Kick-off: walking toy robot figure

Our toy customer wants a battery-driven robot figure for children of five and up. It walks by itself over tables and smooth floors, and is posed by hand between walks. We expect 200,000 a year.

The character is fixed: an armoured robot in navy with orange and silver trim, one eye, an aerial on its left ear, a drill for a right hand and a gripping left hand.

What it must do
- Walk forward at 25 mm/s or more while the arms swing at least 7 degrees and the head turns at least 8 degrees each way. The eye flashes.
- Start and stop at a push on the body.
- Stand on an 8 degree slope without falling backward.
- Let the arms turn all round at the shoulder and bend at least 80 degrees at the elbow, and stay as set. The left hand takes the customer's accessories, up to 10 g, made for a 4.4 by 7 mm socket right through the hand.

Limits
- With arms down and aerial up, it stands in a window box 210 high, 135 wide and 90 mm deep inside, wherever the legs have stopped.
- 250 g at most, with cells.
- 3 V from household cells that a parent can replace, for at least an hour's walking.
- The toy safety rules apply: the cells lie behind a door that needs a tool, and whatever locks it stays with the door.

Rough use
- A child will hold a leg while it runs. The drive must survive that every time.
- It must survive falls from a table, 0.85 m, and a 50 N press that lands on one leg.

We are a plastics moulder with our own toolroom and seated hand assembly. Moulds should open and shut straight; moving side cores are the exception. An assembler has two hands and no holding fixtures, so nothing may need holding in place while the next piece goes on.

**Design reasoning**

**What the figure has to carry**

I budget 190 g with cells. My estimate for the walls below is about 218 g, or 2.1 N, so I size with that.
- Slope: 2.1 N × sin 8° = 0.3 N. On a 72 mm leg that is 21 N mm at the hip.
- Accessory: 0.1 N at 70 mm from the shoulder is 7 N mm. The arm, about 16 g at 35 mm, adds 5.5.
- Abuse: 50 N on one leg, a fall, and a leg held while the motor runs.

**Decisions**

1. *Walk without balancing.* A true step must bring the weight over one foot. The soles' inner edges lie about 6.6 mm from the middle, so a body with its weight 100 mm up would lean nearly 4° each step, which needs a second motion. Instead both feet stay down on one-way rollers. The foot pushed back locks, and the other rolls forward.

2. *One motor, upright between the legs' levers.* Separate motors for arms and head would add mass and wiring. Lying across, a size 130 motor is 34 mm long with its shaft and would cross the levers' planes. Upright, its 15.1 mm flats fit a cradle 17.7 mm wide, between levers 18.8 mm apart.

3. *Four equal 3:1 stages, 81:1.* Speed sets the ratio. The motor is wound for 12,000 rpm unloaded at 3 V and loses 1,500 under load, so the crank makes 10,500 / 81 = 130 rpm. Three stages would need 43-tooth wheels. The first wheel's rim would then reach about 11 mm from its axis, where the hip pin's boss begins. The shaft points down, so the first wheel is a crown gear. Two identical compound gears follow, then the output gear. All are acetal, module 0.5. The crank gets 0.7 × 81 × 0.65 = 37 N mm. The slope takes 21 × 2.1 / 24.6 = 1.8, and the rest covers friction, arms and head.

4. *A clutch for the held leg.* By its speed curve the motor stalls at about 5.6 N mm, or 295 N mm at the crank. That is 39 N on one output tooth. With a form factor of 0.25, 39 / (2.6 × 0.5 × 0.25) is roughly 120 MPa, more than acetal stands. So the output gear rides on a plate with six 45° ridges under a 9 N spring, and slips at 55 to 85 N mm. At 85 the tooth sees 11 N, roughly 35 MPa.

5. *Legs as slotted levers.* Two cranks with 2.1 mm throw stand half a turn apart, 24.6 mm from the hip. Each leg swings asin(2.1 / 24.6) = 4.9° either way, so the foot's stroke is 12.3 mm.

6. *Level soles.* A sole fixed to the leg would tilt 4.9° and lift one of its rollers, 35 mm apart, by 3 mm. A levelling link inside each leg, 15 mm behind the hip, keeps the sole flat. Hip and link turn on identical 3 mm hardened pins. With 50 N straight through one leg the hip pin sees 50 × 14.95 / 2.65 = 282 MPa at the gearbox's face, which plain soft wire would barely hold.

7. *Rollers.* Each foot has two, with rubber tyres 10 mm across, a 12-tooth ratchet and a pawl that falls by its own weight. A rib stops the lifted pawl, so it can't flip over. A skid 0.4 mm off the floor, up to 20 mm behind the torso's middle, catches the figure when it rocks back.

8. *Arms and head driven by the legs.* A peg on each leg lever works a rocker on the shoulder axis, 17.5 mm above it, so each arm swings against its leg. A fork on the right lever moves a slender finger on the neck post. The finger springs when a child turns the head, and a lug stops the head at 15°.

9. *Poses held by O-rings.* Snap detents would give only fixed poses. A squeezed O-ring holds an estimated 60 N mm at the shoulder, against 12.5 needed. The elbow is a fork and tongue with its own ring.

10. *Two AAA cells across the upper back.* AA cells would add about 23 g high up and 4 mm of depth. The door has two hooks and an M2.5 screw, kept in the door by a threaded washer, that goes into a brass insert.

11. *Board on the motor's cradle.* A chip on the board switches the motor and flashes the eye. The belly button presses the board's switch directly, and the switch's own stroke stops the button. Leads to cells, motor and eye end in plugs of four, three and two poles, so they are easily told apart. All leads run above the leg levers. Only the eye's pair leaves the torso, through the hollow neck post. So far the modelled board carries just the switch and three sockets; room for the chip and its other parts, above all the capacitor, must still be found.

**How the pieces are made**

- Shells: ABS, walls nominally 1.5 mm, 1.3 in the legs and 1.2 in the gearbox. Torso and head split front and back, limbs left and right, so the moulds open straight, and neck, shoulder drives and hands are shut in at the seams. Screws close them, as they grip better than snaps in a fall.
- Gears, cranks, levers, links, rockers, rollers, pawls and neck post: moulded acetal, which runs on steel pins and on ABS.
- Fist, aerial and ear cap: soft PVC, which gives in a fall. Eye lens: smoked polycarbonate.
- Side cores: only in the foot (pin holes), the fist (socket) and the neck post (bore).
- Tyres: pressed natural rubber. Contacts: flat nickel-plated blanks. Springs: coiled from spring wire. Silver pieces: ABS, sprayed. Crank shaft and hip pins: cold-headed.
- Bought: motor, switch, LED, connectors, plain pins, O-rings, insert, threaded washer, screws and cells.

**Order of assembly**

1. Load pins, right crank with shaft, spring, crown and output gears, clutch plate, motor, compound gears and board into the right gearbox half, in that order, as a compound gear's wheel covers the clutch plate. Screw on the left half, press on the left crank and plug in the motor.
2. Build arms, feet, legs and head as units.
3. Take up the gearbox. On each side slide the lever onto hip pin and crank pin, plug on the leg, drive its screw, and hang the arm on the gearbox's stub.
4. Stand the head in the gearbox's socket and plug in the eye.
5. Fit the torso's back, screw the gearbox to it and plug in the cells' leads.
6. Fit the front with its button, and drive four screws.
7. Insert the cells, close the door and test.

Stubs and socket hold arms and head until the torso closes, so neither needs a hand. For service, the four torso screws bare the drive; opening the gearbox also means taking off the torso's back, the head, the arms and the left leg, and pulling off the left crank.

**Check against the brief**

- Volume, 200,000 a year: suits the moulds chosen. Tooling not costed.
- Speed, 25 mm/s: met by calculation down to 1.25 V a cell. With fresh cells the ideal is 2 × 12.3 × 130 / 60 = 53 mm/s. Losing a whole ratchet tooth, 2.6 mm, and 0.6 mm to play in the crank's slot at each step still leaves 39. Tired cells turn the motor more slowly, so speed near the end of their life is to be tested. At 1.25 V a cell the motor makes 12,000 × 2.5 / 3 − 1,500 = 8,500 rpm, which leaves 32 mm/s, and at 1.1 V it leaves 27, too close to call while the 1,500 is an estimate. If the measured loss is greater, the ratchets need finer teeth. A winding for 9,000 rpm would leave only 22 at 1.25 V, a miss, so I accept about a third more current. The clutch still slips before the motor stalls.
- Arm swing, 7°: to be tested. Geometry gives 8.0° at the smaller end. Play in the crank's and the rocker's slots takes about 0.7° of it, and the bearings may take more. The rocker's 0.15 mm of play could alone cost 0.5° and leave 6.8°, a miss, so the peg has to move nearer the shoulder axis.
- Head, 8° each way: 12° by geometry at the smaller end, about 10° after play. The finger is soft, so drag from the eye's leads is to be tested.
- Flashing eye, and start and stop by a push: not yet shown. Button, switch and LED are in place, but the chip that they need is not. The button is the only stop.
- 8° slope: to be tested. Weight 100 mm up shifts 14 mm back, and about 3 more as the figure rocks onto the skid, inside the skid's 20 with the arms down. Both arms posed straight back add 2 × 16 × 35 / 218 = 5 mm, which makes 22, a miss: feet and skids must reach further back.
- Elbow, 80°: met, 90° between moulded stops. Shoulders turn all round.
- Holding 10 g: ample by estimate, to be tested.
- Accessory socket: 4.4 by 7 mm all along, as asked. Its core has no draft, which soft PVC allows as it stretches off. Draft would leave about 4.3 by 6.9 at the mouth and 3.9 by 6.5 at the far side, a miss. To be tested with the accessories.
- Box: met, 190 high, about 120 wide and 80 deep with one foot fully forward.
- Mass, 250 g: about 218 g by estimate, over my own budget. To be weighed.
- 3 V: met. One hour: 0.8 Ah / 0.4 A suggests two, but below about 1.25 V a cell a control chip may reset as the motor starts, and an AAA cell gets there with over half its charge unspent. So I choose a chip that takes at most 0.2 mA and resets no higher than 1.8 V, behind a Schottky diode and with a 220 µF capacitor. At 1.1 V a cell it has 2.2 − 0.2 = 2.0 V. A start of an estimated 0.1 s takes 0.2 × 0.1 / 0.22 = 0.09 V of that, which leaves 1.9. The chip drives the motor's MOSFET with no more than that, so I choose one specified for a 1.8 V gate. Starts after an hour's walking are to be tested.
- Door with tool and captive screw: met.
- Other toy safety rules: not shown. Grades of soft PVC and silver paint within the limits for phthalates and heavy metals must be chosen and certified before release.
- Held leg, falls and 50 N press: to be tested.
- Side cores in three kinds of piece only: met.
- No holding by hand: provided for arms and head. The right crank, which is loose until the clutch plate is pressed on, the loose pins in the feet and the legs' screws are to be tried on the line. The crank enters from under the open gearbox half and drops out unless held, a miss; it needs a snap in its bearing, worked out so that it doesn't drag, yet holds while the clutch plate is pressed on.

Trade-offs I accept: the last gear mesh has a contact ratio of only 1.1 with all bearing play taken up, and the gates of the rollers and head halves must be trimmed flush.

The model that follows still lacks the right crank's snap, the rocker pegs' move, the longer feet and skids, and the chip and its other parts on the board. I won't release it until all of these are in.

design.py (build123d, millimetres) builds the pieces and their assembly, and ends with product, the parts list, where each made piece names the folder of its shop programs. Its other words: bodies: what moves as one, the first standing still; joins: how the copies of a body hold; joints: a tree, each at 0 in the pose drawn; stops: copies that meet at the end of a range; loops: pins that close a linkage; couples: gears, screws, belts and cables; followers: pushed along until they touch; rolls: how it runs on the floor; cables: drawn only; order: each copy with the way it comes from, and how far; show: about six seconds of the product at work; along: threaded on before the wire is fixed; pushed: stays until it is moved on; yearly: how many are made in a year; spec: the ratings, loads, sizes and flows of such a product; drives: what moves each axis; tools: tool points with their payload. Part 1 of 4:

FILE: design.py
"""Walking toy robot: one motor cranks two ratchet-footed legs, swings the arms and turns the head."""
import math
from bisect import bisect
from functools import cache
from itertools import accumulate

from build123d import *


# Shells are drawn on their seam (local XY) and rise along Z, the way the mould opens.
FRONT = Location(Plane.XZ)  # torso and head: X across, Y up, Z forward
SIDE = Location(Plane.YZ)  # limbs and drive: X backward, Y up, Z to the robot's left

# ---- Axes, as (backward, up) ----
HIP, LEG_LENGTH = (-11, 92), 72
ANKLE = (HIP[0], HIP[1] - LEG_LENGTH)
# From hip and ankle to the levelling link's pins. The weight stands between leg and link, and keeps all four pivots seated
LINK_OFFSET = (15, -3)
LINK_TOP, LINK_FOOT = [(y + LINK_OFFSET[0], z + LINK_OFFSET[1]) for y, z in (HIP, ANKLE)]
SHOULDER = (0, 140.5)
UPPER_ARM = 32  # shoulder to elbow
LEG_SEAM = 22  # from the middle of the robot
FOOT_MIDDLE = 24.2
ARM_SEAM = 43.1
ARM_SPLAY = 4  # the arms hang outward from their stubs
NECK_SEAT = 154.4
EAR_HEIGHT = 166.7
EYE_HEIGHT = 168

# ---- Pose ----
CRANK_PHASE = 37  # the left crank pin, past the line from hip to crank
RIGHT_ARM_LIFT, RIGHT_ELBOW_BEND = 15, 33
LEFT_ARM_LIFT, LEFT_ELBOW_BEND = 3, 53

# ---- Mouldings and screws ----
WALL, LEG_WALL = 1.5, 1.3
DRAFT = math.tan(math.radians(1.5))
CORE_DRAFT = math.tan(math.radians(0.7))
SHUT_DRAFT = math.tan(math.radians(3))  # the sides of notches, along which the core shuts on the cavity
ROOT = 0.65  # radius of the inside corners of thin walls
GROOVE = 0.6  # depth of panel lines
SCREW_D, SCREW_HEAD_D = 2.2, 4.2
SHORT_SCREW, LONG_SCREW, CASE_SCREW = 6.5, 9.5, 13
PILOT_D, CLEAR_D = 1.75, 2.4
POST_D, WELL_D, WELL_BOSS_D = 4.6, 4.7, 7
POST_SPIGOT = 1  # a post stands this far past the seam, and locates the other half
WELL_FLOOR = 2.4  # seam to the underside of a screw's head
PIN_D, PIN_SEAT_D, PIN_RUN_D = 2, 2.05, 2.2
LEG_PIN_D, LEG_SEAT_D, LEG_RUN_D = 3, 3.05, 3.15  # the four pivots of leg and link
WIRE_D = 0.8
LEAD_IN = 0.3


# ======== Shapes that the mouldings are built from ========

def polar(radius, angle, centre=(0, 0)):
    return centre[0] + radius * math.cos(math.radians(angle)), centre[1] + radius * math.sin(math.radians(angle))


def bearing(a, b):
    """The angle of the line from a to b."""
    return math.degrees(math.atan2(b[1] - a[1], b[0] - a[0]))


def swung(point, about, angle):
    return polar(math.dist(point, about), bearing(about, point) + angle, about)


def pair(point):
    """A point and its mirror image about X = 0."""
    return [(-point[0], point[1]), point]


def both_sides(half):
    """A closed outline, symmetric about X = 0, from its right half."""
    return [*half, *[(-x, y) for x, y in reversed(half) if x]]


def flipped(points):
    return [(-x, y) for x, y in reversed(points)]


def rect(x0, x1, y0, y1):
    return [(x0, y0), (x1, y0), (x1, y1), (x0, y1)]


def strip(a, b, width):
    """The outline of a straight band from a to b."""
    across = bearing(a, b) + 90
    return [polar(-width / 2, across, a), polar(-width / 2, across, b), polar(width / 2, across, b), polar(width / 2, across, a)]


def shrunk(points, by):
    """A polygon with each side moved inward."""
    corners = list(zip(points[-1:] + points[:-1], points, points[1:] + points[:1]))
    inward = math.copysign(90, sum(b[0] * c[1] - c[0] * b[1] for _, b, c in corners))
    moved = []
    for a, b, c in corners:
        turn = (bearing(b, c) - bearing(a, b) + 180) % 360 - 180
        moved.append(polar(by / math.cos(math.radians(turn / 2)), bearing(a, b) + turn / 2 + inward, b))
    return moved


def outline(points, radius=0, z=0):
    """A closed polygon at height z, its corners rounded as far as its sides allow."""
    points = [Vector(x, y, z) for x, y in points]
    if not radius:
        return Wire.make_polygon(points)
    arcs = []
    for a, b, c in zip(points[-1:] + points[:-1], points, points[1:] + points[:1]):
        u, v = (a - b).normalized(), (c - b).normalized()
        reach = min(radius / math.tan(math.radians(u.get_angle(v) / 2)), 0.45 * (a - b).length, 0.45 * (c - b).length)
        arcs.append(Edge.make_tangent_arc(b + u * reach, -u, b + v * reach))
    return Wire([edge for arc, after in zip(arcs, arcs[1:] + arcs[:1]) for edge in (arc, Edge.make_line(arc @ 1, after @ 0))])


def prism(points, z0, z1, radius=0, on=Plane.XY):
    return Solid.extrude(on * Face(outline(points, radius, z0)), on.z_dir * (z1 - z0))


def upright(points, low, high):
    """An upright prism on a piece that is drawn from the front, from its plan on the floor."""
    return prism(points, low, high, on=Plane((0, 0, 0), x_dir=(1, 0, 0), z_dir=(0, 1, 0)))


def block(levels, radius=0, inset=0):
    """A faceted body through (height, outline) levels; with inset, the room inside it."""
    top = levels[-1][0]
    return Solid.make_loft([outline(shrunk(points, inset), radius and max(radius - inset, 0.4), z - inset * (z == top)) for z, points in levels],
                           ruled=True)


def slabs(levels):
    """Levels (height, half width, low, high) as rectangles."""
    return [(z, rect(-half, half, low, high)) for z, half, low, high in levels]


def drafted(points, z0, z1, radius=0, draft=DRAFT):
    """A prism that narrows from z0 to z1."""
    return block([(z0, points), (z1, shrunk(points, draft * abs(z1 - z0)))], radius)


def peg(at, d, z0, z1, draft=0):
    """A round pin or hole along Z, d across at z0; a positive draft narrows it toward z1."""
    base, high = Plane((*at, z0), z_dir=(0, 0, z1 - z0)), abs(z1 - z0)
    return Solid.make_cone(d / 2, d / 2 - draft * high, high, base) if draft else Solid.make_cylinder(d / 2, high, base)


def turned(profile, axis="Z", at=(0, 0, 0), radius=0, arc=360):
    """A body of revolution from (radius, place along the axis) points. About X or Y, an arc of 180 gives the half above the seam."""
    (r0, s0), (r1, s1) = profile[0], profile[-1]
    lean = math.copysign(CORE_DRAFT, s1 - s0) * (axis != "Z")  # ends that lie along the pull have draft
    points = [(0, s0 - lean * r0), *profile, (0, s1 + lean * r1)]
    section = Face(Wire.make_polygon([(r, s, 0) for r, s in points]))
    if radius:
        section = section.fillet_2d(radius, [v for v in section.vertices() if v.X > 1e-6])
    body = Solid.revolve(section, arc, Axis((0, 0, 0), (0, -1, 0)))
    return Pos(at) * {"X": Rot(0, 0, -90), "Y": Rot(0, 0, 0), "Z": Rot(90, 0, 0)}[axis] * body


def half_section(profile):
    """The sketch that a round piece is revolved from: (radius, height) points, closed along the axis."""
    return Plane.XZ * Face(Wire.make_polygon([(0, profile[0][1]), *profile, (0, profile[-1][1])]))


def button(at, d, z0, z1, crown):
    """A round stud from z0 whose domed top, crown high, ends at z1."""
    r = d / 2
    rim, foot = (r, 0, z1 - crown), (r + DRAFT * (z1 - crown - z0), 0, z0)
    dome = Edge.make_tangent_arc((0, 0, z1), (1, 0, 0), rim)
    section = Face(Wire([dome, *Wire.make_polygon([rim, foot, (0, 0, z0), (0, 0, z1)], close=False).edges()]))
    return Pos(*at) * Solid.revolve(section, 360, Axis.Z)


def bead(a, b, d, bulge):
    """A barrel from a to b, d across at its middle and bulge smaller in radius at its ends."""
    r, length = d / 2, (Vector(b) - Vector(a)).length
    side = Edge.make_three_point_arc((r - bulge, 0, 0), (r, 0, length / 2), (r - bulge, 0, length))
    section = Face(Wire([side, *Wire.make_polygon([side @ 1, (0, 0, length), (0, 0, 0), side @ 0], close=False).edges()]))
    way = (Vector(b) - Vector(a)).normalized()
    return Plane(a, x_dir=way * way.Z - Vector(0, 0, 1), z_dir=way) * Solid.revolve(section, 360, Axis.Z)


def row_at(rows, s):
    """The row at s, on smooth curves that pass through the given rows and never overshoot them."""
    s = min(max(s, rows[0][0]), rows[-1][0])
    k = min(bisect([row[0] for row in rows], s), len(rows) - 1) - 1
    rate = lambda j, i: (rows[j + 1][i] - rows[j][i]) / (rows[j + 1][0] - rows[j][0])

    def slope(j, i):
        p, q = rate(max(j - 1, 0), i), rate(min(j, len(rows) - 2), i)
        return 2 * p * q / (p + q) if p * q > 0 else 0

    step = rows[k + 1][0] - rows[k][0]
    t = (s - rows[k][0]) / step
    return [(1 - t) ** 2 * ((1 + 2 * t) * rows[k][i] + t * step * slope(k, i)) + t * t * ((3 - 2 * t) * rows[k + 1][i] + (t - 1) * step * slope(k + 1,
            i)) for i in range(len(rows[0]))]


def arch(row, lean=DRAFT, count=8):
    """Points (across, height) over a row (place, from, to, height, fullness[, crest, fullness before the crest]). Fullness 2 is an ellipse, 5 nearly square."""
    _, a0, a1, high, full, *skew = row
    crest, full_before = skew or ((a0 + a1) / 2, full)
    quarters = []
    for rim, power in ((a0, full_before), (a1, full)):
        wide, fine = rim - crest, []
        for k in range(61):
            c, s = math.cos(k * math.pi / 120), math.sin(k * math.pi / 120)
            u, v = (value / (c ** power + s ** power) ** (1 / power) for value in (c, s))
            fine.append((crest + u * (wide - v * math.copysign(min(lean * high, abs(wide) / 2), wide)), high * v))
        run = [0, *accumulate(math.dist(p, q) for p, q in zip(fine, fine[1:]))]
        spots = [(j := bisect(run, s := run[-1] * k / count) - 1, (s - run[j]) / (run[j + 1] - run[j])) for k in range(count)]
        quarters.append([tuple(p + t * (q - p) for p, q in zip(fine[j], fine[j + 1])) for j, t in spots])
    return [*quarters[0], (crest, high), *reversed(quarters[1])]


def height_of(rows, s, across):
    """How high a hump stands at a point of its seam."""
    points = arch(row_at(rows, s), count=30)
    k = bisect([a for a, _ in points], across)
    (a, p), (b, q) = points[k - 1], points[k]
    return p + (q - p) * (across - a) / (b - a)


@cache
def hump(rows, inset=0, along="Y"):
    """A sculpted half body on the seam, lofted through rows. A positive inset gives the room inside it, a negative one a raised skin."""
    def offset_row(s):
        row = row_at(rows, s)
        near = [(row_at(rows, s + inset * math.sin(t / 4)), inset * math.cos(t / 4)) for t in range(-6, 7)]
        least, most = (min, max) if inset > 0 else (max, min)
        return [s, most(r[1] + d for r, d in near), least(r[2] - d for r, d in near), least(r[3] - d for r, d in near), *row[4:]]

    first, last = rows[0][0] + inset, rows[-1][0] - inset
    fine = [offset_row(first + (last - first) * k / 150) for k in range(151)]
    fine = [row for row in fine if inset <= 0 or row[2] - row[1] > 2.5 and row[3] > 1.2]
    change = lambda a, b: max(abs(p - q) for p, q in zip(a[1:4], b[1:4]))
    run = [0, *accumulate(math.hypot(b[0] - a[0], change(a, b)) for a, b in zip(fine, fine[1:]))]
    count = min(max(round(run[-1] / 2.5), 8), 26)
    stations = [row_at([(s, *row) for s, row in zip(run, fine)], run[-1] * k / count)[1:] for k in range(count + 1)]
    sections = []
    for k, row in enumerate(stations):
        before, after = stations[max(k - 1, 0)], stations[min(k + 1, count)]
        steep = min(math.hypot(1, change(before, after) / (after[0] - before[0])), 3)
        points = [(a, row[0] + DRAFT * h * (1 - 2 * k / count), h) for a, h in arch(row, DRAFT * steep)]
        points = [(s, a, h) for a, s, h in points] if along == "X" else points
        sections.append(Edge.make_bspline(points, [0] * 3 + list(range(len(points) - 2)) + [len(points) - 3] * 3, 3))
    skin = Shell.make_loft([Wire([section]) for section in sections]).face()
    chords = [Edge.make_line(end @ 0, end @ 1) for end in (sections[0], sections[-1])]
    edges = skin.edges().sort_by(lambda edge: (edge @ 0.5).Z)
    ends = [Face(Wire([edge, chord])) for edge, chord in zip(edges[2:].sort_by(lambda edge: (edge @ 0).X if along == "X" else (edge @ 0).Y), chords)]
    return Solid(Shell([skin, *ends, Face(Wire([*edges[:2], *chords]))])).fix()


def centred(rows):
    """Rows (place, half width, height, fullness) of a hump that is symmetric."""
    return tuple((s, -half, half, *rest) for s, half, *rest in rows)


def facing(rows, first):
    """Rows (place, from, to, first half's height, second half's height, fullness) as those of one half."""
    return tuple((s, a0, a1, one if first else other, full) for s, a0, a1, one, other, full in rows)


def relief(skin, prisms):
    """Raised panels: what a skin encloses within the prisms."""
    return [solid for part in prisms for solid in (skin & part).solids()]


def sunk(floor, prisms):
    """Cutters for grooves and recesses: what the prisms hold above a floor."""
    return [solid for part in prisms for solid in (part - floor).solids()]


def hollow(room, bosses):
    """The room of a shell, less what stands in it."""
    with BuildPart() as space:
        add(room)
        add(bosses, mode=Mode.SUBTRACT)
    return space.part


def eased(body, radius, end=-1):
    """A body with the rim of its top face rounded, or with end 0 that of its bottom."""
    return body.fillet(radius, body.faces().sort_by(Axis.Z)[end].edges())


def root_section(wall, floor, way, depth=0.3):
    """The section of a fillet beside a wall at X = wall, which stands along way (1 or -1 in Y) on a floor. Both of its ends are sunk a little."""
    x, y, back = wall - 0.02, floor - 0.02 * way, floor - depth * way
    arc = Edge.make_tangent_arc((x, y + way * ROOT), (0, -way), (x + ROOT, y))
    return Wire([arc, *Wire.make_polygon([arc @ 1, (x + ROOT, back), (x - 0.3, back), (x - 0.3, y + way * ROOT), arc @ 0], close=False).edges()])


def radial(at, angle):
    """An upright plane through a point, with X at that angle."""
    return Plane((*at, 0), x_dir=(*polar(1, angle), 0), z_dir=(*polar(1, angle - 90), 0))


def wall_root(a, b, floor, way):
    """The fillet along the foot of a wall, on the left of the line from a to b; the wall stands along way in Z."""
    return Solid.extrude(radial(a, bearing(a, b) + 90) * Face(root_section(0, floor, way)), Vector(b) - Vector(a))


def boss_root(at, d, floor, way):
    """The fillet round the foot of a boss on a flat floor."""
    return Solid.revolve(radial(at, 45) * Face(root_section(d / 2, floor, way)), 360, Axis((*at, 0), (0, 0, 1)))


def curved_root(room, at, d):
    """The same on the curved floor of a room, in two halves, for a boss that is d across on the seam."""
    def section(angle):
        floor = max(point.Z for point, _ in room.find_intersection_points(Axis((*polar(d / 2 + ROOT + 0.2, angle, at), 0), (0, 0, 1))))
        return radial(at, angle) * root_section(d / 2 + CORE_DRAFT * (floor - ROOT), floor, -1, 6)

    return [Solid.make_loft([section(start + 15 * k) for k in range(13)]) for start in (45, 225)]


def screw_bosses(places, threaded, reach=30):
    """Posts that screws bite into, or the wider bosses round their heads."""
    return [peg(at, POST_D if threaded else WELL_BOSS_D, 0, reach, -CORE_DRAFT) for at in places]


def screw_spigots(places):
    return [peg(at, POST_D, 0, -POST_SPIGOT, 0.06) for at in places]


def pilot_holes(places, depth=SHORT_SCREW - WELL_FLOOR + 1):
    return [peg(at, PILOT_D + 0.05, -POST_SPIGOT, depth, CORE_DRAFT) for at in places]


def screw_wells(places, reach=30):
    return [hole for at in places for hole in (peg(at, POST_D + 0.15, 0, POST_SPIGOT), peg(at, CLEAR_D, 0, WELL_FLOOR + 1),
                                               peg(at, WELL_D, WELL_FLOOR, reach, -CORE_DRAFT))]


def lead_in(at, d, face, way, size=LEAD_IN):
    """The chamfer at the mouth of a hole that runs from a face along way."""
    return peg(at, d + 2 * size, face, face + way * (size + 0.1), 1)


def cross_hole(a, b, d):
    """A round hole or pin from point a to point b."""
    way = Vector(b) - Vector(a)
    return Solid.make_cylinder(d / 2, way.length, Plane(a, x_dir=(0, 0, -1), z_dir=way))


def half_round(a, b, d):
    """A round notch in the seam from a to b, whose ends lean as those of its core do."""
    return cross_hole((*a, 0), (*b, 0), d) & drafted(strip(a, b, d + 2), 0, d / 2 + 0.5, 0, SHUT_DRAFT)


def other_hand(part):
    """The mirror image, on the other side of the seam."""
    with BuildPart() as mirrored:
        add(part)
        mirror(about=Plane.XY, mode=Mode.REPLACE)
    return mirrored.part


# ======== Torso ========

# Chest rows: across, lower edge, upper edge, depth in front, depth behind, crest, fullness above the crest.
CHEST = ((0, 125, 154.1, 27.2, 14, 135, 2.2), (9, 124.5, 154.1, 26.8, 14, 135, 2.2), (16, 123.3, 157.2, 25.4, 14, 135.5, 2.05),
         (22, 123, 155.3, 23, 13.5, 136, 2.1),
         (26.5, 126, 152.5, 18.2, 12.5, 138, 2.3), (29.3, 131, 149.6, 12.6, 10.5, 139.5, 2.5), (30.3, 133, 148, 9.8, 9, 140, 2.5))
CHEST_SIDE = CHEST[-1][0]
# Abdomen and pelvis rows: height, half width, depth in front, depth behind
ABDOMEN = ((103, 16.5, 21.4, 21.6, 3.8), (109, 19.3, 21.7, 21.6, 3.5), (116, 21.4, 22.3, 20.4, 2.8), (122, 22.7, 22.9, 19.5, 2.6),
           (132, 22.7, 23, 13, 2.6))
PELVIS = ((78.2, 8.2, 17.7, 16.9, 7), (79.6, 9.4, 18.2, 17.1, 7), (83, 9.9, 18.6, 17.3, 7), (92, 10.05, 20.5, 20.3, 6.5), (96.5, 11.8, 21.8, 22, 4.6),
          (100.5, 15.5, 22.7, 22.8, 3.5),
          (104.8, 20, 23.1, 23, 2.9), (108, 22.9, 23.1, 22.9, 2.7), (111, 23.7, 22.8, 22.4, 2.6), (114.5, 22.7, 22, 21.2, 2.5),
          (118, 20.3, 20, 19, 2.5))
BELT_EDGE = [(7.5, 107.8), (12.5, 110.2), (17, 113.8), (20.5, 117.3), (20.5, 125)]
COLLAR_D, NECK_D, NECK_FLOOR = 19, 8, 151.9
NECK_SWING, NECK_STOP, NECK_STOP_T = 15, (5.9, 8.5), 2.2  # the neck post's lug works between two stops a quarter turn apart
JOURNAL_D, BULKHEAD_X, BULKHEAD_T = 11, 20, 1.8  # each rocker turns in the chest's side and in a bulkhead
RUN = 0.3  # play of moulded bearings
HIP_WINDOW = (5.9, 12.6, 84, 101.5)  # on the seam; its outer edge keeps the leg lever, and so the leg, on the hip pin
HIP_WINDOW_FRONT, HIP_WINDOW_BACK = 15.3, 7.3
PELVIS_HOLE_D = 2.5
TORSO_SCREWS = [(-19.3, 151.2), (19.3, 151.2), (-16.7, 110.5), (16.7, 110.5)]
CASE_LUG, CASE_LUG_FACE, CASE_LUG_T = (0, 82.7), 7.6, 1.5  # where the gearbox is screwed into the torso's back
CASE_RIBS_X, CASE_RIBS = 4.5, (109, 115)  # hold the gearbox back on its seat
RIB_T = 1.2
TORSO_PILOT, BLIND_PILOT = 9, 6.1  # depths of the screws' holes
LEAD_LEVEL, LEAD_CLIPS_X, LEAD_CLIP_H = 131.3, (14, BULKHEAD_X), 2.2  # the cells' leads run in clips, above the leg lever

BREAST_PLATE = [(1.8, 136.3), (5, 142), (16.8, 149), (26.2, 143.8), (26.2, 133.5), (22, 129.6), (14.5, 129), (3.8, 131.8)]
PLATE_RISE = 0.9
THROAT = [(4.4, 145.3), (5.8, 149.5), (9.6, 153.6), (14.5, 158)]
STRAP = [(-13, 137), (-15.3, 148), (-16.3, 156.3), (-23.6, 153.4), (-23.6, 148), (-19.6, 136)]
STRAP_PAD = [(-20.6, 131.3), (-13.5, 131.6), (-9.2, 134.5), (-10.6, 139.3), (-14, 138.3), (-21.4, 136.6)]
STRAP_RISE, PAD_RISE = 1.3, 2.1
CYLINDER_ENDS, CYLINDER_D, CYLINDER_L, CYLINDER_RISE, CYLINDER_COUNT = ((-17.1, 140), (-19.9, 148.6)), 3.4, 7.4, 0.4, 3
CYLINDER_FLAT, CYLINDER_FLAT_W = ((-16.7, 138.8), (-20.2, 149.5)), 5.2
PORT, PORT_D, PORT_BORE, PORT_RISE, PORT_STUD_D = (17.8, 135.6), 8.2, 5.4, 1.9, 3
PORT_FRAME = [(18.3, 142.5), (11.3, 137), (14.4, 128.3), (21.5, 128.3), (24.6, 134.5)]
BLISTER_RISE, BLISTER_RIM = 0.4, 0.8
BLISTER = [(11.8, 151.8), (14, 149.9), (19.5, 149.7), (24.8, 149.7), (20.5, 153.3), (15, 154.9)]
BELLY_FRAME = [(6.8, 116), (8.3, 117.5), (10.2, 129.5), (3.5, 132)]
BELLY_PLATE = [(4.2, 115), (6, 117.5), (7.3, 126.8), (4.4, 128.8)]
BELLY_FRAME_RISE, BELLY_PLATE_RISE = 1, 2.1
BELLY_BEVEL = ((7.6, 23.3), (3, 25.2))  # the plate's flanks: across, depth
BELLY_BOSS, BELLY_BOSS_D, BELLY_BOSS_TOP = (0, 126.3), 6.3, 28.2  # the push button
# Behind the button: the board, the switch, whose own stroke stops the button, and the ears that keep it in the chest
BOARD_BACK, BOARD_T, SWITCH_W, SWITCH_H, SWITCH_TRAVEL = 19.85, 0.8, 5.2, 1.5, 0.25
BOARD_FACE, BUTTON_PLAY = BOARD_BACK + BOARD_T, 0.1
BUTTON_BACK, BUTTON_TRAVEL = BOARD_FACE + SWITCH_H + BUTTON_PLAY, BUTTON_PLAY + SWITCH_TRAVEL
BUTTON_EARS, BUTTON_EAR_T, BELLY_POCKET_LOW = (4.5, 1.2), 1, 117.6
ORNAMENT_PEG_D, ORNAMENT_PEG_L = 2.4, 2.6
HOSE_PIPE = [(14.7, 129), (13.9, 120)]
HOSE_BEND = [(13.9, 120.2), (13.7, 119), (13.4, 117.8), (12.9, 116.6), (12.1, 115.5), (11.1, 114.6), (10, 113.9), (8.9, 113.4), (7.8, 113),
             (6.7, 112.7), (5.5, 112.5)]
HOSE_D = 4
BUCKLE_HEIGHT, BUCKLE_D, BUCKLE_ENDS = 112.4, 5.4, (2.7, 5.9)
BELT_PORT, BELT_PORT_D, BELT_PORT_DEPTH, BELT_STUD_D = (7, 103.4), 6.2, 1.1, 2
BELT_PORT_RIBS, BELT_PORT_RIB_W, BELT_PORT_RIB_H = 8, 0.6, 0.4
BELT_LINE, BELT_LINE_W = [(11.8, 104.6), (19, 110.2)], 0.9
CODPIECE = [(0.9, 80.5), (0.9, 100.6), (2.2, 101.3), (2.9, 105)]

# Battery bay for two AAA cells (IEC LR03, 10.5 x 44.5), across the back
CELL_D, CELL_L = 10.3, 44.3
BAY_HALF, BAY_LOW, BAY_HIGH, BAY_FLOOR, BAY_WALL = 24.4, 126.1, 147.1, 8.9, 1.3
CELL_HEIGHTS = (BAY_LOW + 5.25, BAY_HIGH - 5.25)
CELL_DEPTH = BAY_FLOOR + CELL_D / 2
PACK_FACE = 21
PACK = [(17, 116), (20.5, 123), (26.3, 124.5), (26.3, 148.7), (6.5, 149), (3.5, 153.7)]
DOOR_T, DOOR_SCREW, DOOR_GRIP_RIBS = 1.5, (0, 150.5), (124, 126, 128)
# A captive M2.5 screw goes into a brass insert. Undone, its thread lies in the door's boss, behind a threaded steel keeper.
DOOR_SCREW_D, DOOR_SCREW_L, DOOR_THREAD_L, DOOR_WAIST_D, DOOR_PITCH = 2.5, 10, 3.7, 1.9, 0.45
INSERT_D, INSERT_L, INSERT_POST_D = 3.5, 6, 7
KEEPER_D, KEEPER_T, KEEPER_AT = 6, 0.6, DOOR_THREAD_L + 0.1
DOOR_BOSS_D, DOOR_SEAT = 9, KEEPER_AT + KEEPER_T + RIB_T
DOOR = [(17, 120.3), (19.5, 124), (25.6, 125.3), (25.6, 148), (5.8, 148.3), (2.8, 153.9)]
DOOR_HOOK_X, DOOR_HOOK_W, DOOR_HOOK_T, DOOR_HOOK_TOE = 12.5, 4, 1.3, 1.6
CONTACT_T, CONTACT_H, CONTACT_TAIL_W, CONTACT_TAIL_L = 0.4, 11.9, 2, 2.7
CONTACT_X = BAY_HALF - 0.05  # the contacts' backs
CONTACT_RAIL_W, CONTACT_RAIL_H = 1.3, 1.2  # low, so that a cell's shoulder passes over them
TAIL_SLOT_T, TAIL_BITE = 0.45, 0.05


def chest_rows(front):
    half = [(x, low, high, ahead, full, crest, 2.3) if front else (x, low, high, behind, 2.7, 140, 2.7)
            for x, low, high, ahead, behind, crest, full in CHEST]
    return tuple([(-x, *rest) for x, *rest in half[:0:-1]] + half)


def trunk_rows(rows, front):
    return facing([(s, -half, half, *rest) for s, half, *rest in rows], front)


@cache
def torso_form(front, inset=0):
    with BuildPart() as form:
        add(hump(trunk_rows(PELVIS, front), inset))
        add(drafted(shrunk(both_sides(BELT_EDGE), -inset - 0.4), 30, -1, 4), mode=Mode.SUBTRACT)
        add(hump(trunk_rows(ABDOMEN, front), inset))
        add(hump(chest_rows(front), inset, "X"))
        if not front:
            add(block([(0, both_sides(PACK)), (PACK_FACE, shrunk(both_sides(PACK), CORE_DRAFT * PACK_FACE))], 1.6, inset))
    return form.part


def journal_d(x):
    """A rocker's barrel, which has draft."""
    return JOURNAL_D + 2 * CORE_DRAFT * (ARM_SEAM - ARM_FACE - x)


def torso_openings(front):
    """Notches in the seam: neck, the rockers' bearings, hips and the hole under the pelvis."""
    window = drafted(rect(*HIP_WINDOW), 0, HIP_WINDOW_FRONT if front else HIP_WINDOW_BACK, 0.8, SHUT_DRAFT)
    bearings = [half_round((x - 1.5, SHOULDER[1]), (x + 2.5, SHOULDER[1]), journal_d(x) + RUN) for x in (BULKHEAD_X, CHEST_SIDE - WALL)]
    return [half_round((0, NECK_FLOOR - 1), (0, NECK_SEAT + 1), NECK_D + RUN),
            half_round((0, PELVIS[0][0] - 1), (0, PELVIS[0][0] + 3), PELVIS_HOLE_D),
            *[side for notch in (window, *bearings) for side in (notch, notch.mirror(Plane.YZ))]]


def ribs(points, root, tip):
    """A rib inside the torso, and its mirror image."""
    return [drafted(side, root, tip, 0, CORE_DRAFT) for side in (points, flipped(points))]


def bulkheads(root):
    """The rockers' inner bearings, which run up into the screw bosses."""
    return ribs(rect(BULKHEAD_X - BULKHEAD_T / 2, BULKHEAD_X + BULKHEAD_T / 2, LEAD_LEVEL + WIRE_D + 0.3, TORSO_SCREWS[0][1]), root, 0)


def lead_jaws(low, high):
    """Outlines of the two ribs that pinch a pair of leads."""
    return [rect(low, high, *sorted((LEAD_LEVEL + side * WIRE_D, LEAD_LEVEL + side * (WIRE_D + RIB_T)))) for side in (-1, 1)]


def blind_pilot(at, face, way):
    return peg(at, PILOT_D + 0.05, face, face + way * BLIND_PILOT, CORE_DRAFT)


def neck_seat():
    return turned([(COLLAR_D / 2 + 0.4, NECK_FLOOR), (COLLAR_D / 2, NECK_SEAT - 0.15), (NECK_D / 2, NECK_SEAT)], "Y", arc=180)


def neck_bearing(front):
    """The thick wall that the neck post turns in. It runs on into the chest and the back, so that the core draws."""
    reach, fall = (13, 0.15) if front else (PACK_FACE - 1, 0.25)
    return drafted(rect(-6.5, 6.5, NECK_FLOOR - fall, NECK_SEAT), reach, 0, 0, CORE_DRAFT)


def lug_room(grown=0):
    return turned([(NECK_STOP[1] + 0.4 + grown, NECK_POST_LOW - 1), (NECK_STOP[1] + 0.4 + grown, NECK_FLOOR + 0.05 + grown)], "Y", arc=180)


def neck_stop(front):
    """The rib that the lug meets: on the seam in front, and a quarter turn further round in the back."""
    if front:
        return drafted(rect(NECK_STOP[0] - 0.2, NECK_STOP[1] + 0.2, NECK_POST_LOW - 0.2, NECK_SEAT), 17, 0, 0, CORE_DRAFT)
    return drafted(rect(-NECK_STOP_T, 0.05, BAY_HIGH + 0.5, NECK_SEAT), PACK_FACE - INSERT_L, NECK_STOP[0], 0, CORE_DRAFT)


def belly_pockets(grown=0):
    """Room behind the belly plate, for the button's ears and for the switch."""
    (ear_x, ear_y), height, switch = BUTTON_EARS, BELLY_BOSS[1], SWITCH_W / 2 + 0.4
    return [drafted(shrunk(points, -grown), BOARD_BACK - 1, floor + grown, 0.5, CORE_DRAFT)
            for points, floor in ((rect(-ear_x - RUN, ear_x + RUN, BELLY_POCKET_LOW, height + ear_y + RUN), BUTTON_BACK + BUTTON_EAR_T),
                                  (rect(-switch - 0.8, switch + 0.8, height, height + switch), BUTTON_BACK + 0.1))]


def hose():
    """The left hose: a plain pipe and a corrugated bend, half sunk in the belly."""
    on_belly = lambda x, y: Vector(x, y, height_of(trunk_rows(ABDOMEN, True), y, x) - 0.25)
    bend = [on_belly(*at) for at in HOSE_BEND]
    top, low = [on_belly(*at) for at in HOSE_PIPE]
    pipe = Plane(low, x_dir=(top - low).cross(Vector(0, 0, 1)), z_dir=top - low)
    return [prism([(-HOSE_D / 2 - 0.1, 3), (-HOSE_D / 2, -HOSE_D / 2), (HOSE_D / 2, -HOSE_D / 2), (HOSE_D / 2 + 0.1, 3)], 0, (top - low).length, 1.8,
                  pipe),
            *[bead(a + (a - b) * 0.2, b + (b - a) * 0.2, HOSE_D - 0.2, 0.65) for a, b in zip(bend, bend[1:])]]


def belt_face():
    return height_of(trunk_rows(PELVIS, True), BELT_PORT[1], BELT_PORT[0])


def cylinder_seat():
    """The flat on the strap that carries the cylinders, and half their span."""
    on_strap = lambda x, y: Vector(x, y, height_of(chest_rows(True), x, y) + STRAP_RISE + 0.7)
    low, high = [on_strap(*at) for at in CYLINDER_ENDS]
    middle = (low + high) / 2
    normal = (on_strap(middle.X + 3, middle.Y) - on_strap(middle.X - 3, middle.Y)).cross(high - low)
    return Location(Plane(middle, x_dir=(high - low).cross(normal), z_dir=normal)), (high - low).length / 2


def cylinder_studs(grown=0):
    return [peg((0, side * cylinder_seat()[1]), 2.2 + grown, 0, -0.7 - grown, 1) for side in (-1, 1)]


def panel(points, radius=0.8, low=4):
    """An outline on the torso's front, drawn out along the pull."""
    return prism(points, low, 35, radius)


def buckle():
    (inner, outer), depth = BUCKLE_ENDS, height_of(trunk_rows(ABDOMEN, True), BUCKLE_HEIGHT, 0) - 0.5
    barrels = ((-outer, 0.2 - inner, BUCKLE_D), (-inner, inner, BUCKLE_D - 0.2), (inner - 0.2, outer, BUCKLE_D))
    return [bead((a, BUCKLE_HEIGHT, depth), (b, BUCKLE_HEIGHT, depth), d, 0.55) for a, b, d in barrels]


def make_torso_front():
    chest, belly, pelvis = chest_rows(True), trunk_rows(ABDOMEN, True), trunk_rows(PELVIS, True)
    port, belt, seat = height_of(chest, *PORT) + PORT_RISE, belt_face(), cylinder_seat()[0]
    flat, above_seat = panel(strip(*CYLINDER_FLAT, CYLINDER_FLAT_W), low=8), seat * peg((0, 0), 60, 0, 30)
    line, flanks = strip(*BELT_LINE, BELT_LINE_W), upright(both_sides([(9, 0), *[(x, -depth) for x, depth in BELLY_BEVEL]]), 110, 135)
    case_ribs = ribs(rect(CASE_RIBS_X, CASE_RIBS_X + RIB_T, *CASE_RIBS), 23, -CASE_FRONT)
    port_backs = [peg(at, BELT_PORT_D, belt - 2 * BELT_PORT_DEPTH, 30, -1) for at in pair(BELT_PORT)]
    with BuildPart() as shell:
        add(torso_form(True))
        # Throat and breast plates
        add(sunk(hump(chest, GROOVE, "X"), [panel(both_sides(THROAT), 0.6, 3)]), mode=Mode.SUBTRACT)
        add(neck_seat())
        add(relief(hump(chest, -PLATE_RISE, "X"), [panel(BREAST_PLATE) - panel(PORT_FRAME, 0.3), panel(flipped(BREAST_PLATE))]))
        # Right breast: strap, the flat for its cylinders, and pad
        add(relief(hump(chest, -STRAP_RISE, "X"), [panel(STRAP, 0.5, 6)]))
        add(flat - above_seat)
        add([flat & above_seat, *[seat * stud for stud in cylinder_studs(0.05)]], mode=Mode.SUBTRACT)
        add(relief(hump(chest, -PAD_RISE, "X"), [panel(STRAP_PAD, 2.4)]))
        # Left breast: blister and port
        add(relief(hump(chest, -BLISTER_RISE, "X"), [panel(BLISTER, 1.6)]))
        add(relief(hump(chest, -PLATE_RISE, "X"), [panel(shrunk(BLISTER, BLISTER_RIM), 1.4)]))
        add(button(PORT, PORT_D, port - 5, port + 0.6, 0.9))
        add(peg(PORT, PORT_BORE, port - 1.1, port + 1, -0.2), mode=Mode.SUBTRACT)
        add(button(PORT, PORT_STUD_D, port - 1.5, port + 0.2, 0.9))
        # Belly and belt
        add(relief(hump(belly, -BELLY_FRAME_RISE), [panel(both_sides(BELLY_FRAME))]))
        add(relief(hump(belly, -BELLY_PLATE_RISE), [panel(both_sides(BELLY_PLATE)) & flanks]))
        add(hose())
        add([part.mirror(Plane.YZ) for part in hose()])
        add(buckle())
        add(sunk(hump(pelvis, GROOVE), [panel(points, 0.4) for points in (both_sides(CODPIECE), line, flipped(line))]), mode=Mode.SUBTRACT)
        # The room inside
        add(hollow([torso_form(True, WALL), *belly_pockets()],
                   [neck_bearing(True), neck_stop(True), *screw_bosses(TORSO_SCREWS, True), *bulkheads(24), *case_ribs, *port_backs]), mode=Mode.SUBTRACT)
        add(screw_spigots(TORSO_SCREWS))
        add(pilot_holes(TORSO_SCREWS, TORSO_PILOT), mode=Mode.SUBTRACT)
        # Recesses and openings
        add([peg(at, BELT_PORT_D - 2 * BELT_PORT_DEPTH, belt - BELT_PORT_DEPTH, belt + 1, -1) for at in pair(BELT_PORT)], mode=Mode.SUBTRACT)
        add([prism(strip(polar(BELT_STUD_D / 2 - 0.2, angle, at), polar(BELT_PORT_D / 2 - 0.5, angle, at), BELT_PORT_RIB_W), belt - 1.4,
                   belt - BELT_PORT_DEPTH + BELT_PORT_RIB_H) for at in pair(BELT_PORT) for angle in range(0, 360, 360 // BELT_PORT_RIBS)])
        add([button(at, BELT_STUD_D, belt - 1.5, belt - 0.1, 0.7) for at in pair(BELT_PORT)])
        add(peg(BELLY_BOSS, BELLY_BOSS_D + RUN, BOARD_BACK - 1, 30), mode=Mode.SUBTRACT)
        add(torso_openings(True), mode=Mode.SUBTRACT)
    return shell.part


def battery_bay(grown=0):
    return drafted(shrunk(rect(-BAY_HALF, BAY_HALF, BAY_LOW, BAY_HIGH), -grown - 0.16), PACK_FACE + 1, BAY_FLOOR - grown, 0.5 + grown, CORE_DRAFT)


def door_hook_windows():
    low = DOOR[0][1] - 0.1
    return [prism(rect(x - DOOR_HOOK_W / 2 - 0.2, x + DOOR_HOOK_W / 2 + 0.2, low, low + DOOR_HOOK_T + DOOR_HOOK_TOE + 0.6), PACK_FACE - WALL - 0.5,
                  PACK_FACE + 1) for x in (-DOOR_HOOK_X, DOOR_HOOK_X)]


def contact_holders():
    """Rails before the contacts, and a rib that parts the two terminals."""
    middle, face = (BAY_LOW + BAY_HIGH) / 2, CONTACT_X - CONTACT_T - 0.1
    spans = ((BAY_LOW - 0.5, BAY_LOW + CONTACT_RAIL_W), (middle - 1.6, middle + 1.6), (BAY_HIGH - CONTACT_RAIL_W, BAY_HIGH + 0.5))
    rails = [rect(face - 1, face, *span) for span in spans]
    rib = rect(face - 0.2, BAY_HALF + 0.5, middle - 0.6, middle + 0.6)
    return [prism(points, BAY_FLOOR - 0.2, BAY_FLOOR + CONTACT_RAIL_H) for points in (*rails, *map(flipped, rails), rib)]


def cradle_seat():
    """Two corners on the bay's floor that take the top of the gearbox, and the pads that it lies on."""
    floor, x, y = BAY_FLOOR - BAY_WALL + 0.2, CRADLE_HALF, CRADLE_TOP
    corner = [(x - 4, y), (x, y), (x, y - 4), (x + RIB_T, y - 4), (x + RIB_T, y + RIB_T), (x - 4, y + RIB_T)]
    return [*ribs(corner, floor, CRADLE_BACK - 2.8), *ribs(rect(x - 3.6, x + 0.4, y - 3.6, y + 0.4), floor, CRADLE_BACK + 0.05)]


def bay_roots():
    """Fillets along the bay's floor, but for its ends, where the contacts stand."""
    half = BAY_HALF + 0.2
    return [wall_root((-half, BAY_LOW), (half, BAY_LOW), BAY_FLOOR, 1), wall_root((half, BAY_HIGH), (-half, BAY_HIGH), BAY_FLOOR, 1)]


def back_roots():
    """Fillets inside the back: under the bay, along the bulkheads and round the screws' bosses in the belt."""
    under, floor, low = BAY_LOW - BAY_WALL - 0.13, BAY_FLOOR - BAY_WALL, LEAD_LEVEL + WIRE_D + RIB_T + 0.1
    inner, outer = [BULKHEAD_X + side * (BULKHEAD_T / 2 - CORE_DRAFT * (15 - floor + ROOT)) for side in (-1, 1)]
    left = [wall_root((inner, low), (inner, BAY_HIGH + 1), floor, -1), wall_root((outer, BAY_HIGH + 1), (outer, low), floor, -1),
            *curved_root(torso_form(False, WALL), TORSO_SCREWS[-1], WELL_BOSS_D)]
    return [wall_root((BAY_HALF, under), (-BAY_HALF, under), PACK_FACE - WALL, -1), *left, *[part.mirror(Plane.YZ) for part in left]]


def make_torso_back():
    tail, floor = CONTACT_TAIL_W / 2 - TAIL_BITE, BAY_FLOOR - BAY_WALL
    posts = [peg(DOOR_SCREW, INSERT_POST_D, PACK_FACE - INSERT_L - 2.2, 30, -CORE_DRAFT), peg(CASE_LUG, POST_D, CASE_LUG_FACE, 30, -CORE_DRAFT),
             drafted(rect(-1.9, 1.9, PELVIS[0][0], CASE_LUG[1]), 20, CASE_LUG_FACE + 0.3, 0, CORE_DRAFT)]
    tail_slots = [prism(rect(*sorted((side * CONTACT_X, side * (CONTACT_X - TAIL_SLOT_T))), y - tail, y + tail), floor - 0.3, BAY_FLOOR + 0.1)
                  for side in (-1, 1) for y in CELL_HEIGHTS]
    clips = [prism(jaw, floor - LEAD_CLIP_H, floor + 0.2) for x in LEAD_CLIPS_X for jaw in lead_jaws(x - RIB_T / 2, x + RIB_T / 2)]
    with BuildPart() as shell:
        add(torso_form(False))
        add(neck_seat())
        add(hollow([torso_form(False, WALL), lug_room()],
                   [neck_bearing(False), neck_stop(False), battery_bay(BAY_WALL), *screw_bosses(TORSO_SCREWS, False), *posts, *bulkheads(15),
                    *cradle_seat(), *clips, *back_roots()]), mode=Mode.SUBTRACT)
        add(battery_bay(), mode=Mode.SUBTRACT)
        add([*contact_holders(), *bay_roots()])
        add([*tail_slots, *door_hook_windows(), *screw_wells(TORSO_SCREWS)], mode=Mode.SUBTRACT)
        add([peg(DOOR_SCREW, INSERT_D - 0.04, PACK_FACE, PACK_FACE - INSERT_L - 1), blind_pilot(CASE_LUG, CASE_LUG_FACE, 1)], mode=Mode.SUBTRACT)
        add(torso_openings(False), mode=Mode.SUBTRACT)
        mirror(about=Plane.XY, mode=Mode.REPLACE)
    return shell.part


def make_battery_door():
    """Drawn with Z pointing backward from the face of the battery pack."""
    low = DOOR[0][1]
    hook = [(low - DOOR_HOOK_TOE, -WALL - 0.1), (low - DOOR_HOOK_TOE, -WALL - DOOR_HOOK_T), (low + DOOR_HOOK_T, -WALL - DOOR_HOOK_T),
            (low + DOOR_HOOK_T, 0.5), (low, 0.5), (low, -WALL - 0.1)]
    with BuildPart() as door:
        add(block([(0, both_sides(DOOR)), (DOOR_T, shrunk(both_sides(DOOR), 0.12))], 1.2))
        add([prism(hook, x - DOOR_HOOK_W / 2, x + DOOR_HOOK_W / 2, on=Plane.YZ) for x in (-DOOR_HOOK_X, DOOR_HOOK_X)])
        add([prism(rect(x - 0.6, x + 0.6, BAY_LOW + 2.5, BAY_HIGH - 2.5), BAY_FLOOR + CELL_D + 0.4 - PACK_FACE, 0.5)
             for x in (-DOOR_HOOK_X, DOOR_HOOK_X)])  # keep the cells down
        add([prism(rect(-6, 6, y - 0.5, y + 0.5), 1, DOOR_T + 0.4, 0.4) for y in DOOR_GRIP_RIBS])
        add(peg(DOOR_SCREW, DOOR_BOSS_D, 0, DOOR_SEAT, DRAFT))
        fillet(door.edges().group_by(Axis.Z)[-1], 0.8)
        add([peg(DOOR_SCREW, KEEPER_D + RUN, 0, KEEPER_AT, DRAFT), peg(DOOR_SCREW, KEEPER_D - 0.09, 0, KEEPER_AT + KEEPER_T),
             peg(DOOR_SCREW, DOOR_SCREW_D + 0.2, 0, DOOR_SEAT)], mode=Mode.SUBTRACT)
    return door.part


def button_core(grown=0):
    """The hollow on each side of the bar that presses the switch."""
    bar = drafted(rect(-4, 4, grown - 0.6, 0.6 - grown), 5, -1, 0, CORE_DRAFT)
    return (peg((0, 0), BELLY_BOSS_D - 2.4 + 2 * grown, 0, 3.6 + grown, CORE_DRAFT) - bar).solids()


def make_belly_boss():
    """The push button, drawn from the face that bears on the switch."""
    ear_x, ear_y = BUTTON_EARS
    with BuildPart() as boss:
        add(button((0, 0), BELLY_BOSS_D - 0.2, 0, BELLY_BOSS_TOP - BUTTON_BACK, 1.3))
        with BuildSketch():
            Rectangle(2 * ear_x, 2 * ear_y)
        extrude(amount=BUTTON_EAR_T)
        add(button_core(), mode=Mode.SUBTRACT)
    return boss.part

def make_chest_cylinders():
    """Three ribbed cylinders on a bar, drawn on their seat."""
    half = cylinder_seat()[1]
    with BuildPart() as belt:
        for k in range(CYLINDER_COUNT):
            along = lambda t: (t * CYLINDER_L, half * (2 * k / (CYLINDER_COUNT - 1) - 1), CYLINDER_RISE)
            add([bead(along(t0), along(t1), CYLINDER_D - less, bulge)
                 for t0, t1, less, bulge in ((-0.5, -0.16, 0.1, 0.6), (-0.2, 0.2, 0, 0.3), (0.16, 0.5, 0.1, 0.6))])
        add(drafted(rect(-0.9, 0.9, -half, half), -0.1, 0.9))
        split(bisect_by=Plane.XY)
        add(cylinder_studs())
    return belt.part

# ======== Head ========

# Skull rows: height, half width, depth in front, depth behind, fullness.
SKULL = ((157.6, 6, 9.7, 7, 2.4), (160, 7.5, 10.3, 8.4, 2.4), (163, 9, 10.7, 9.8, 2.3), (168, 10, 10.9, 11, 2.4), (173, 10.2, 11.1, 11.2, 2.4),
         (176, 9.5, 10.3, 10.2, 2.3), (178.4, 7.4, 7.9, 7.8, 2.2), (179.8, 4.8, 5, 5, 2), (180.3, 2.2, 2.2, 2.2, 2))
HEAD_FOOT = NECK_SEAT + 0.25
NECK_TOP, NECK_TOP_D = 164, 16.8
EAR_D, EAR_FACE, EAR_PEG_D, EAR_HEAD_D, EAR_HEAD_T = 10.2, 12.6, 4.6, 6.8, 2
EAR_CAP_D, EAR_CAP_T, EAR_GRIP, EAR_PLAY = 7.2, 1.7, 0.04, 0.2
ANTENNA_RING_D, ANTENNA_RING_ROOM = 4.5, 1.8  # the ear squeezes this O-ring by a sixth, so that the antenna stays where it is set
EYE_RING_D, EYE_SEAT, EYE_TOP, EYE_SPIGOT_D, EYE_BACK = 10.3, 9.6, 12.4, 8.6, 8.2
LENS_D, LENS_FLANGE_D, LENS_FLANGE_T = 5.1, 6, 1.1  # the flange leaves the ring's back free for its gate
LED_D = 3
IRIS_BLADES = 6
HEAD_SCREW = [(0, 174.6)]
BROW = [(0, 173.9), (4, 174.3), (8.3, 175.8), (8, 176.7), (4, 175.6), (0, 175.2)]
CHEEK = [(3, 161), (4.4, 160.6), (6.6, 163.6), (7.6, 167.2), (6.1, 167), (5.4, 164)]
JOWL = [(4.9, 159.3), (5.7, 159.3), (7.7, 163), (8.9, 167.4), (8.2, 167.3), (7.1, 163.3)]
TEMPLE = [(6.2, 169.3), (8.9, 169.2), (9, 172.2), (7.2, 171)]
JAW = ((5, 6.4, 157.5, 162.2), (10.7, 5.2, 157.7, 161.9), (12.2, 3.9, 158, 161.3))  # levels: depth, half width, lower edge, upper edge
JAW_KNOB, JAW_KNOB_D, JAW_KNOB_TOP = (5.6, 158.7), 2.2, 10.8
COLLAR_LINE_X, COLLAR_LINE_W, COLLAR_LINE_DEPTH = 4.3, 0.7, 0.4
EAR_TAB, EAR_TAB_TOP = (8, 11.6, 169.4, 171.3), 4.9
JAW_SLOTS, JAW_SLOT_PITCH, JAW_SLOT_W, JAW_SLOT_TOP = 4, 1.6, 0.6, 160.7
# Antenna rows: height, inner side, outer side, half depth, fullness.
ANTENNA = ((161.7, 13.6, 15.8, 1.2, 2.2), (162.7, 13, 16.6, 2.7, 2.6), (164.6, 12.8, 17.1, 3.9, 3), (167, 12.8, 17.3, 4.3, 3),
           (173.2, 12.9, 16.5, 3.5, 3), (175, 13.1, 16.3, 2.8, 2.6),
           (183, 13.2, 16.2, 2.6, 2.6), (187.8, 13.3, 16, 2.2, 2.4), (189.4, 13.7, 15.6, 1.5, 2), (190, 14.2, 15.2, 0.8, 2))
ANTENNA_RIBS, ANTENNA_RIB_PITCH, ANTENNA_RIB_FIRST = 4, 2.3, 175.3
ANTENNA_DOME_D, ANTENNA_DOME_TOP = 5, 17.9
# Neck post
NECK_KEY_W, NECK_KEY_L = 8, 12  # its flanks lie square to the head's seam, so that a twist doesn't wedge the halves apart
NECK_BORE = 4.4  # lets the eye's LED through
NECK_FLANGE_D, NECK_FLANGE_T, NECK_SPIGOT_D, NECK_SPIGOT_L = 11, 2.5, 7, 1.2
NECK_POST_LOW, NECK_KEY, NECK_CAP = NECK_FLOOR - RUN / 2 - NECK_FLANGE_T, (NECK_SEAT + 0.1, 157.6), HEAD_FOOT + WALL + 0.25
FINGER_RADIUS, FINGER_ANGLE, FINGER_D, FINGER_END = 15.5, 210, 2.4, 124.3
FINGER_ARM = ((4, 150.4), (FINGER_RADIUS + 1.2, 148.7))
FINGER_ARM_T, FINGER_SHANK_D, FINGER_TIP_L = 1.7, 2, 3.8  # slender, so that they spring when a hand turns the head to its stops


def ear(side, inset):
    return turned([(EAR_D / 2 + 0.3 - inset, side * 5), (EAR_D / 2 - 0.1 - inset, side * (EAR_FACE - inset))], "X", (0, EAR_HEIGHT, 0),
                  0.6 * (not inset), 180)


def collar(inset):
    return turned([(COLLAR_D / 2 - inset, HEAD_FOOT + 0.1 + inset), (NECK_TOP_D / 2 - inset, NECK_TOP)], "Y", arc=180)


def collar_lines():
    """Cutters for the two grooves under the jaw."""
    floor = Pos(0, 0, -COLLAR_LINE_DEPTH) * turned([(COLLAR_D / 2, HEAD_FOOT - 0.1), (NECK_TOP_D / 2, NECK_TOP)], "Y")
    return sunk(floor, [prism(strip((x, HEAD_FOOT - 0.05), (x, JAW[0][2]), COLLAR_LINE_W), 4, 12) for x in (-COLLAR_LINE_X, COLLAR_LINE_X)])


@cache
def head_form(front, inset=0):
    with BuildPart() as form:
        add(hump(trunk_rows(SKULL, front), inset))
        add(collar(inset))
        add([ear(side, inset) for side in (-1, 1)])
    return form.part


def head_openings():
    """Notches in the seam, for the neck post's key and the two ear pegs."""
    half = NECK_KEY_W / 2 + 0.02 + SHUT_DRAFT * (NECK_KEY_L / 2 + 1)  # the key bears at its corners
    return [drafted(rect(-half, half, HEAD_FOOT - 1, HEAD_FOOT + WALL + 1), -1, NECK_KEY_L / 2 + RUN, 0, SHUT_DRAFT),
            *[half_round((side * 10, EAR_HEIGHT), (side * (EAR_FACE + 1), EAR_HEIGHT), EAR_PEG_D + fit)
              for side, fit in ((-1, -EAR_GRIP), (1, EAR_PLAY))]]


def make_head_front():
    skull, eye = trunk_rows(SKULL, True), (0, EYE_HEIGHT)
    ridges = [both_sides(BROW), *[side for points in (CHEEK, JOWL, TEMPLE) for side in (points, flipped(points))]]
    with BuildPart() as shell:
        add(head_form(True))
        add(relief(hump(skull, -GROOVE), [prism(points, 2, 20, 0.3) for points in ridges]))
        add(collar_lines(), mode=Mode.SUBTRACT)
        add([drafted(points, 0, EAR_TAB_TOP, 0.6) for points in (rect(*EAR_TAB), flipped(rect(*EAR_TAB)))])
        add(block(slabs(JAW), 0.6))
        add([button(at, JAW_KNOB_D, JAW[0][0], JAW_KNOB_TOP, 0.8) for at in pair(JAW_KNOB)])
        with BuildSketch(Plane.XY.offset(JAW[-1][0])):
            with Locations((0, JAW_SLOT_TOP)):
                with GridLocations(JAW_SLOT_PITCH, 0, JAW_SLOTS, 1):
                    Rectangle(JAW_SLOT_W, 4, align=(Align.CENTER, Align.MAX))
        extrude(amount=-GROOVE, mode=Mode.SUBTRACT)
        add(hollow(head_form(True, WALL), [*screw_bosses(HEAD_SCREW, True), peg(eye, EYE_RING_D + 1.6, EYE_BACK, 20, -0.3)]), mode=Mode.SUBTRACT)
        add([peg(eye, EYE_RING_D + 0.2, EYE_SEAT, 20, -DRAFT), peg(eye, EYE_SPIGOT_D + 0.1, EYE_BACK - 0.5, EYE_SEAT + 0.5)], mode=Mode.SUBTRACT)
        add(screw_spigots(HEAD_SCREW))
        add([*pilot_holes(HEAD_SCREW, 7), *head_openings()], mode=Mode.SUBTRACT)
    return shell.part


def make_head_back():
    with BuildPart() as shell:
        add(head_form(False))
        add(hollow(head_form(False, WALL), screw_bosses(HEAD_SCREW, False)), mode=Mode.SUBTRACT)
        add([*screw_wells(HEAD_SCREW), *head_openings()], mode=Mode.SUBTRACT)
        mirror(about=Plane.XY, mode=Mode.REPLACE)
    return shell.part


def make_eye_ring():
    bore, rim = LENS_D / 2 + 0.03, EYE_RING_D / 2
    with BuildPart() as bezel:
        with BuildSketch(Plane.XZ):
            with BuildLine():
                Polyline((bore, EYE_TOP - 0.9), (bore, EYE_BACK), (EYE_SPIGOT_D / 2, EYE_BACK), (EYE_SPIGOT_D / 2, EYE_SEAT), (rim, EYE_SEAT),
                         (rim - 0.05, EYE_TOP - 1.4))
                ThreePointArc((rim - 0.05, EYE_TOP - 1.4), ((bore + rim) / 2, EYE_TOP), (bore, EYE_TOP - 0.9))
            make_face()
        revolve(axis=Axis.Z)
        with BuildSketch(Plane.XY.offset(EYE_TOP - 0.7)):
            with PolarLocations(bore + 0.6, IRIS_BLADES, 15):
                with Locations((0, 1.8)):
                    Rectangle(0.45, 5, rotation=-8)
        extrude(amount=1, mode=Mode.SUBTRACT)
    return bezel.part


def make_eye_lens():
    back = EYE_BACK - LENS_FLANGE_T
    with BuildPart() as lens:
        add(button((0, 0), LENS_D - 0.2, EYE_BACK, EYE_TOP - 0.2, 1))
        add(peg((0, 0), LENS_FLANGE_D, back, EYE_BACK))
        add(turned([(LED_D / 2, back), (LED_D / 2, back + 3.2), (0.9, back + 4.2)]), mode=Mode.SUBTRACT)  # takes the 3 mm LED
    return lens.part


def ear_peg(side, room):
    """A peg through the ear's wall, and the head that keeps it in, with room between the two."""
    inside, r = EAR_FACE - WALL - room, EAR_PEG_D / 2
    return turned([(EAR_HEAD_D / 2, side * (inside - EAR_HEAD_T)), (EAR_HEAD_D / 2, side * inside), (r, side * (inside + 0.03)),
                   (r, side * (EAR_FACE + 0.8))], "X", (0, EAR_HEIGHT, 0))


def make_antenna():
    with BuildPart() as antenna:
        add(hump(ANTENNA))
        for k in range(ANTENNA_RIBS):
            y, x0, x1, high, _ = row_at(ANTENNA, ANTENNA_RIB_FIRST + k * ANTENNA_RIB_PITCH)
            add(hump(((y - 0.9, x0 + 0.15, x1 - 0.15, high - 0.15, 2.6), (y, x0 - 0.3, x1 + 0.35, high + 0.7, 2.6),
                      (y + 0.9, x0 + 0.15, x1 - 0.15, high - 0.15, 2.6))))
        mirror(about=Plane.XY)
        add(Pos(0, EAR_HEIGHT) * Rot(0, 90, 0) * button((0, 0), ANTENNA_DOME_D, ANTENNA_DOME_TOP - 3, ANTENNA_DOME_TOP, 0.9))
        add(ear_peg(1, ANTENNA_RING_ROOM))
    return antenna.part


def make_ear_cap():
    face = -EAR_FACE - 0.1
    with BuildPart() as cap:
        add(turned([(EAR_CAP_D / 2, face), (EAR_CAP_D / 2 - 0.2, face - EAR_CAP_T + 0.3), (1.5, face - EAR_CAP_T)], "X", (0, EAR_HEIGHT, 0), 0.4))
        add(ear_peg(-1, 0.1))
    return cap.part


def neck_bore():
    return turned([(NECK_BORE / 2, NECK_POST_LOW - 4), (NECK_BORE / 2 + 0.2, NECK_SEAT + 10)], "Y")


def neck_key():
    """The key's plan, on the neck post."""
    return [swung(corner, (0, 0), -FINGER_ANGLE) for corner in rect(-NECK_KEY_W / 2, NECK_KEY_W / 2, -NECK_KEY_L / 2, NECK_KEY_L / 2)]


def make_neck_post():
    """Drawn with its finger along X. Its spigot stands in the socket on the gearbox until the torso is closed."""
    flange, low, top, spigot = NECK_FLANGE_D / 2, NECK_POST_LOW, NECK_POST_LOW + NECK_FLANGE_T, NECK_SPIGOT_D / 2
    lug = [(0, 0), *[polar(2 * NECK_STOP[1], angle - FINGER_ANGLE) for angle in (NECK_SWING, 90 - NECK_SWING)]]
    tip, shank = FINGER_D / 2, FINGER_SHANK_D / 2
    with BuildPart() as post:
        add(turned([(spigot - LEAD_IN, low - NECK_SPIGOT_L), (spigot, low - NECK_SPIGOT_L + LEAD_IN), (spigot, low), (flange, low + 0.05),
                    (flange, top - 0.04), (NECK_D / 2 - 0.05, top), (NECK_D / 2 - 0.05, NECK_CAP), (flange, NECK_CAP + 0.04),
                    (flange, NECK_KEY[1] + 0.3)], "Y"))
        add(upright(neck_key(), *NECK_KEY))
        add(turned([(spigot, low + 0.08), (NECK_STOP[1], low + 0.2), (NECK_STOP[1], top - 0.15), (spigot, top - 0.05)], "Y") & upright(lug, low, top))
        add(prism(strip(*FINGER_ARM, FINGER_ARM_T), -FINGER_ARM_T / 2, FINGER_ARM_T / 2))
        add(turned([(tip - 0.4, FINGER_END), (tip, FINGER_END + 0.6), (tip, FINGER_END + FINGER_TIP_L), (shank, FINGER_END + FINGER_TIP_L + 1),
                    (shank, FINGER_ARM[1][1] + 0.6)], "Y", (FINGER_RADIUS, 0, 0)))
        add(neck_bore(), mode=Mode.SUBTRACT)
    return post.part


# ======== Arms: drawn hanging, about the shoulder or the elbow ========

ARM_FACE = 12  # seam to the face that bears on the rocker
STUB = Rot(-ARM_SPLAY, 0, 0)  # the rocker's axis, as an inner half sees it
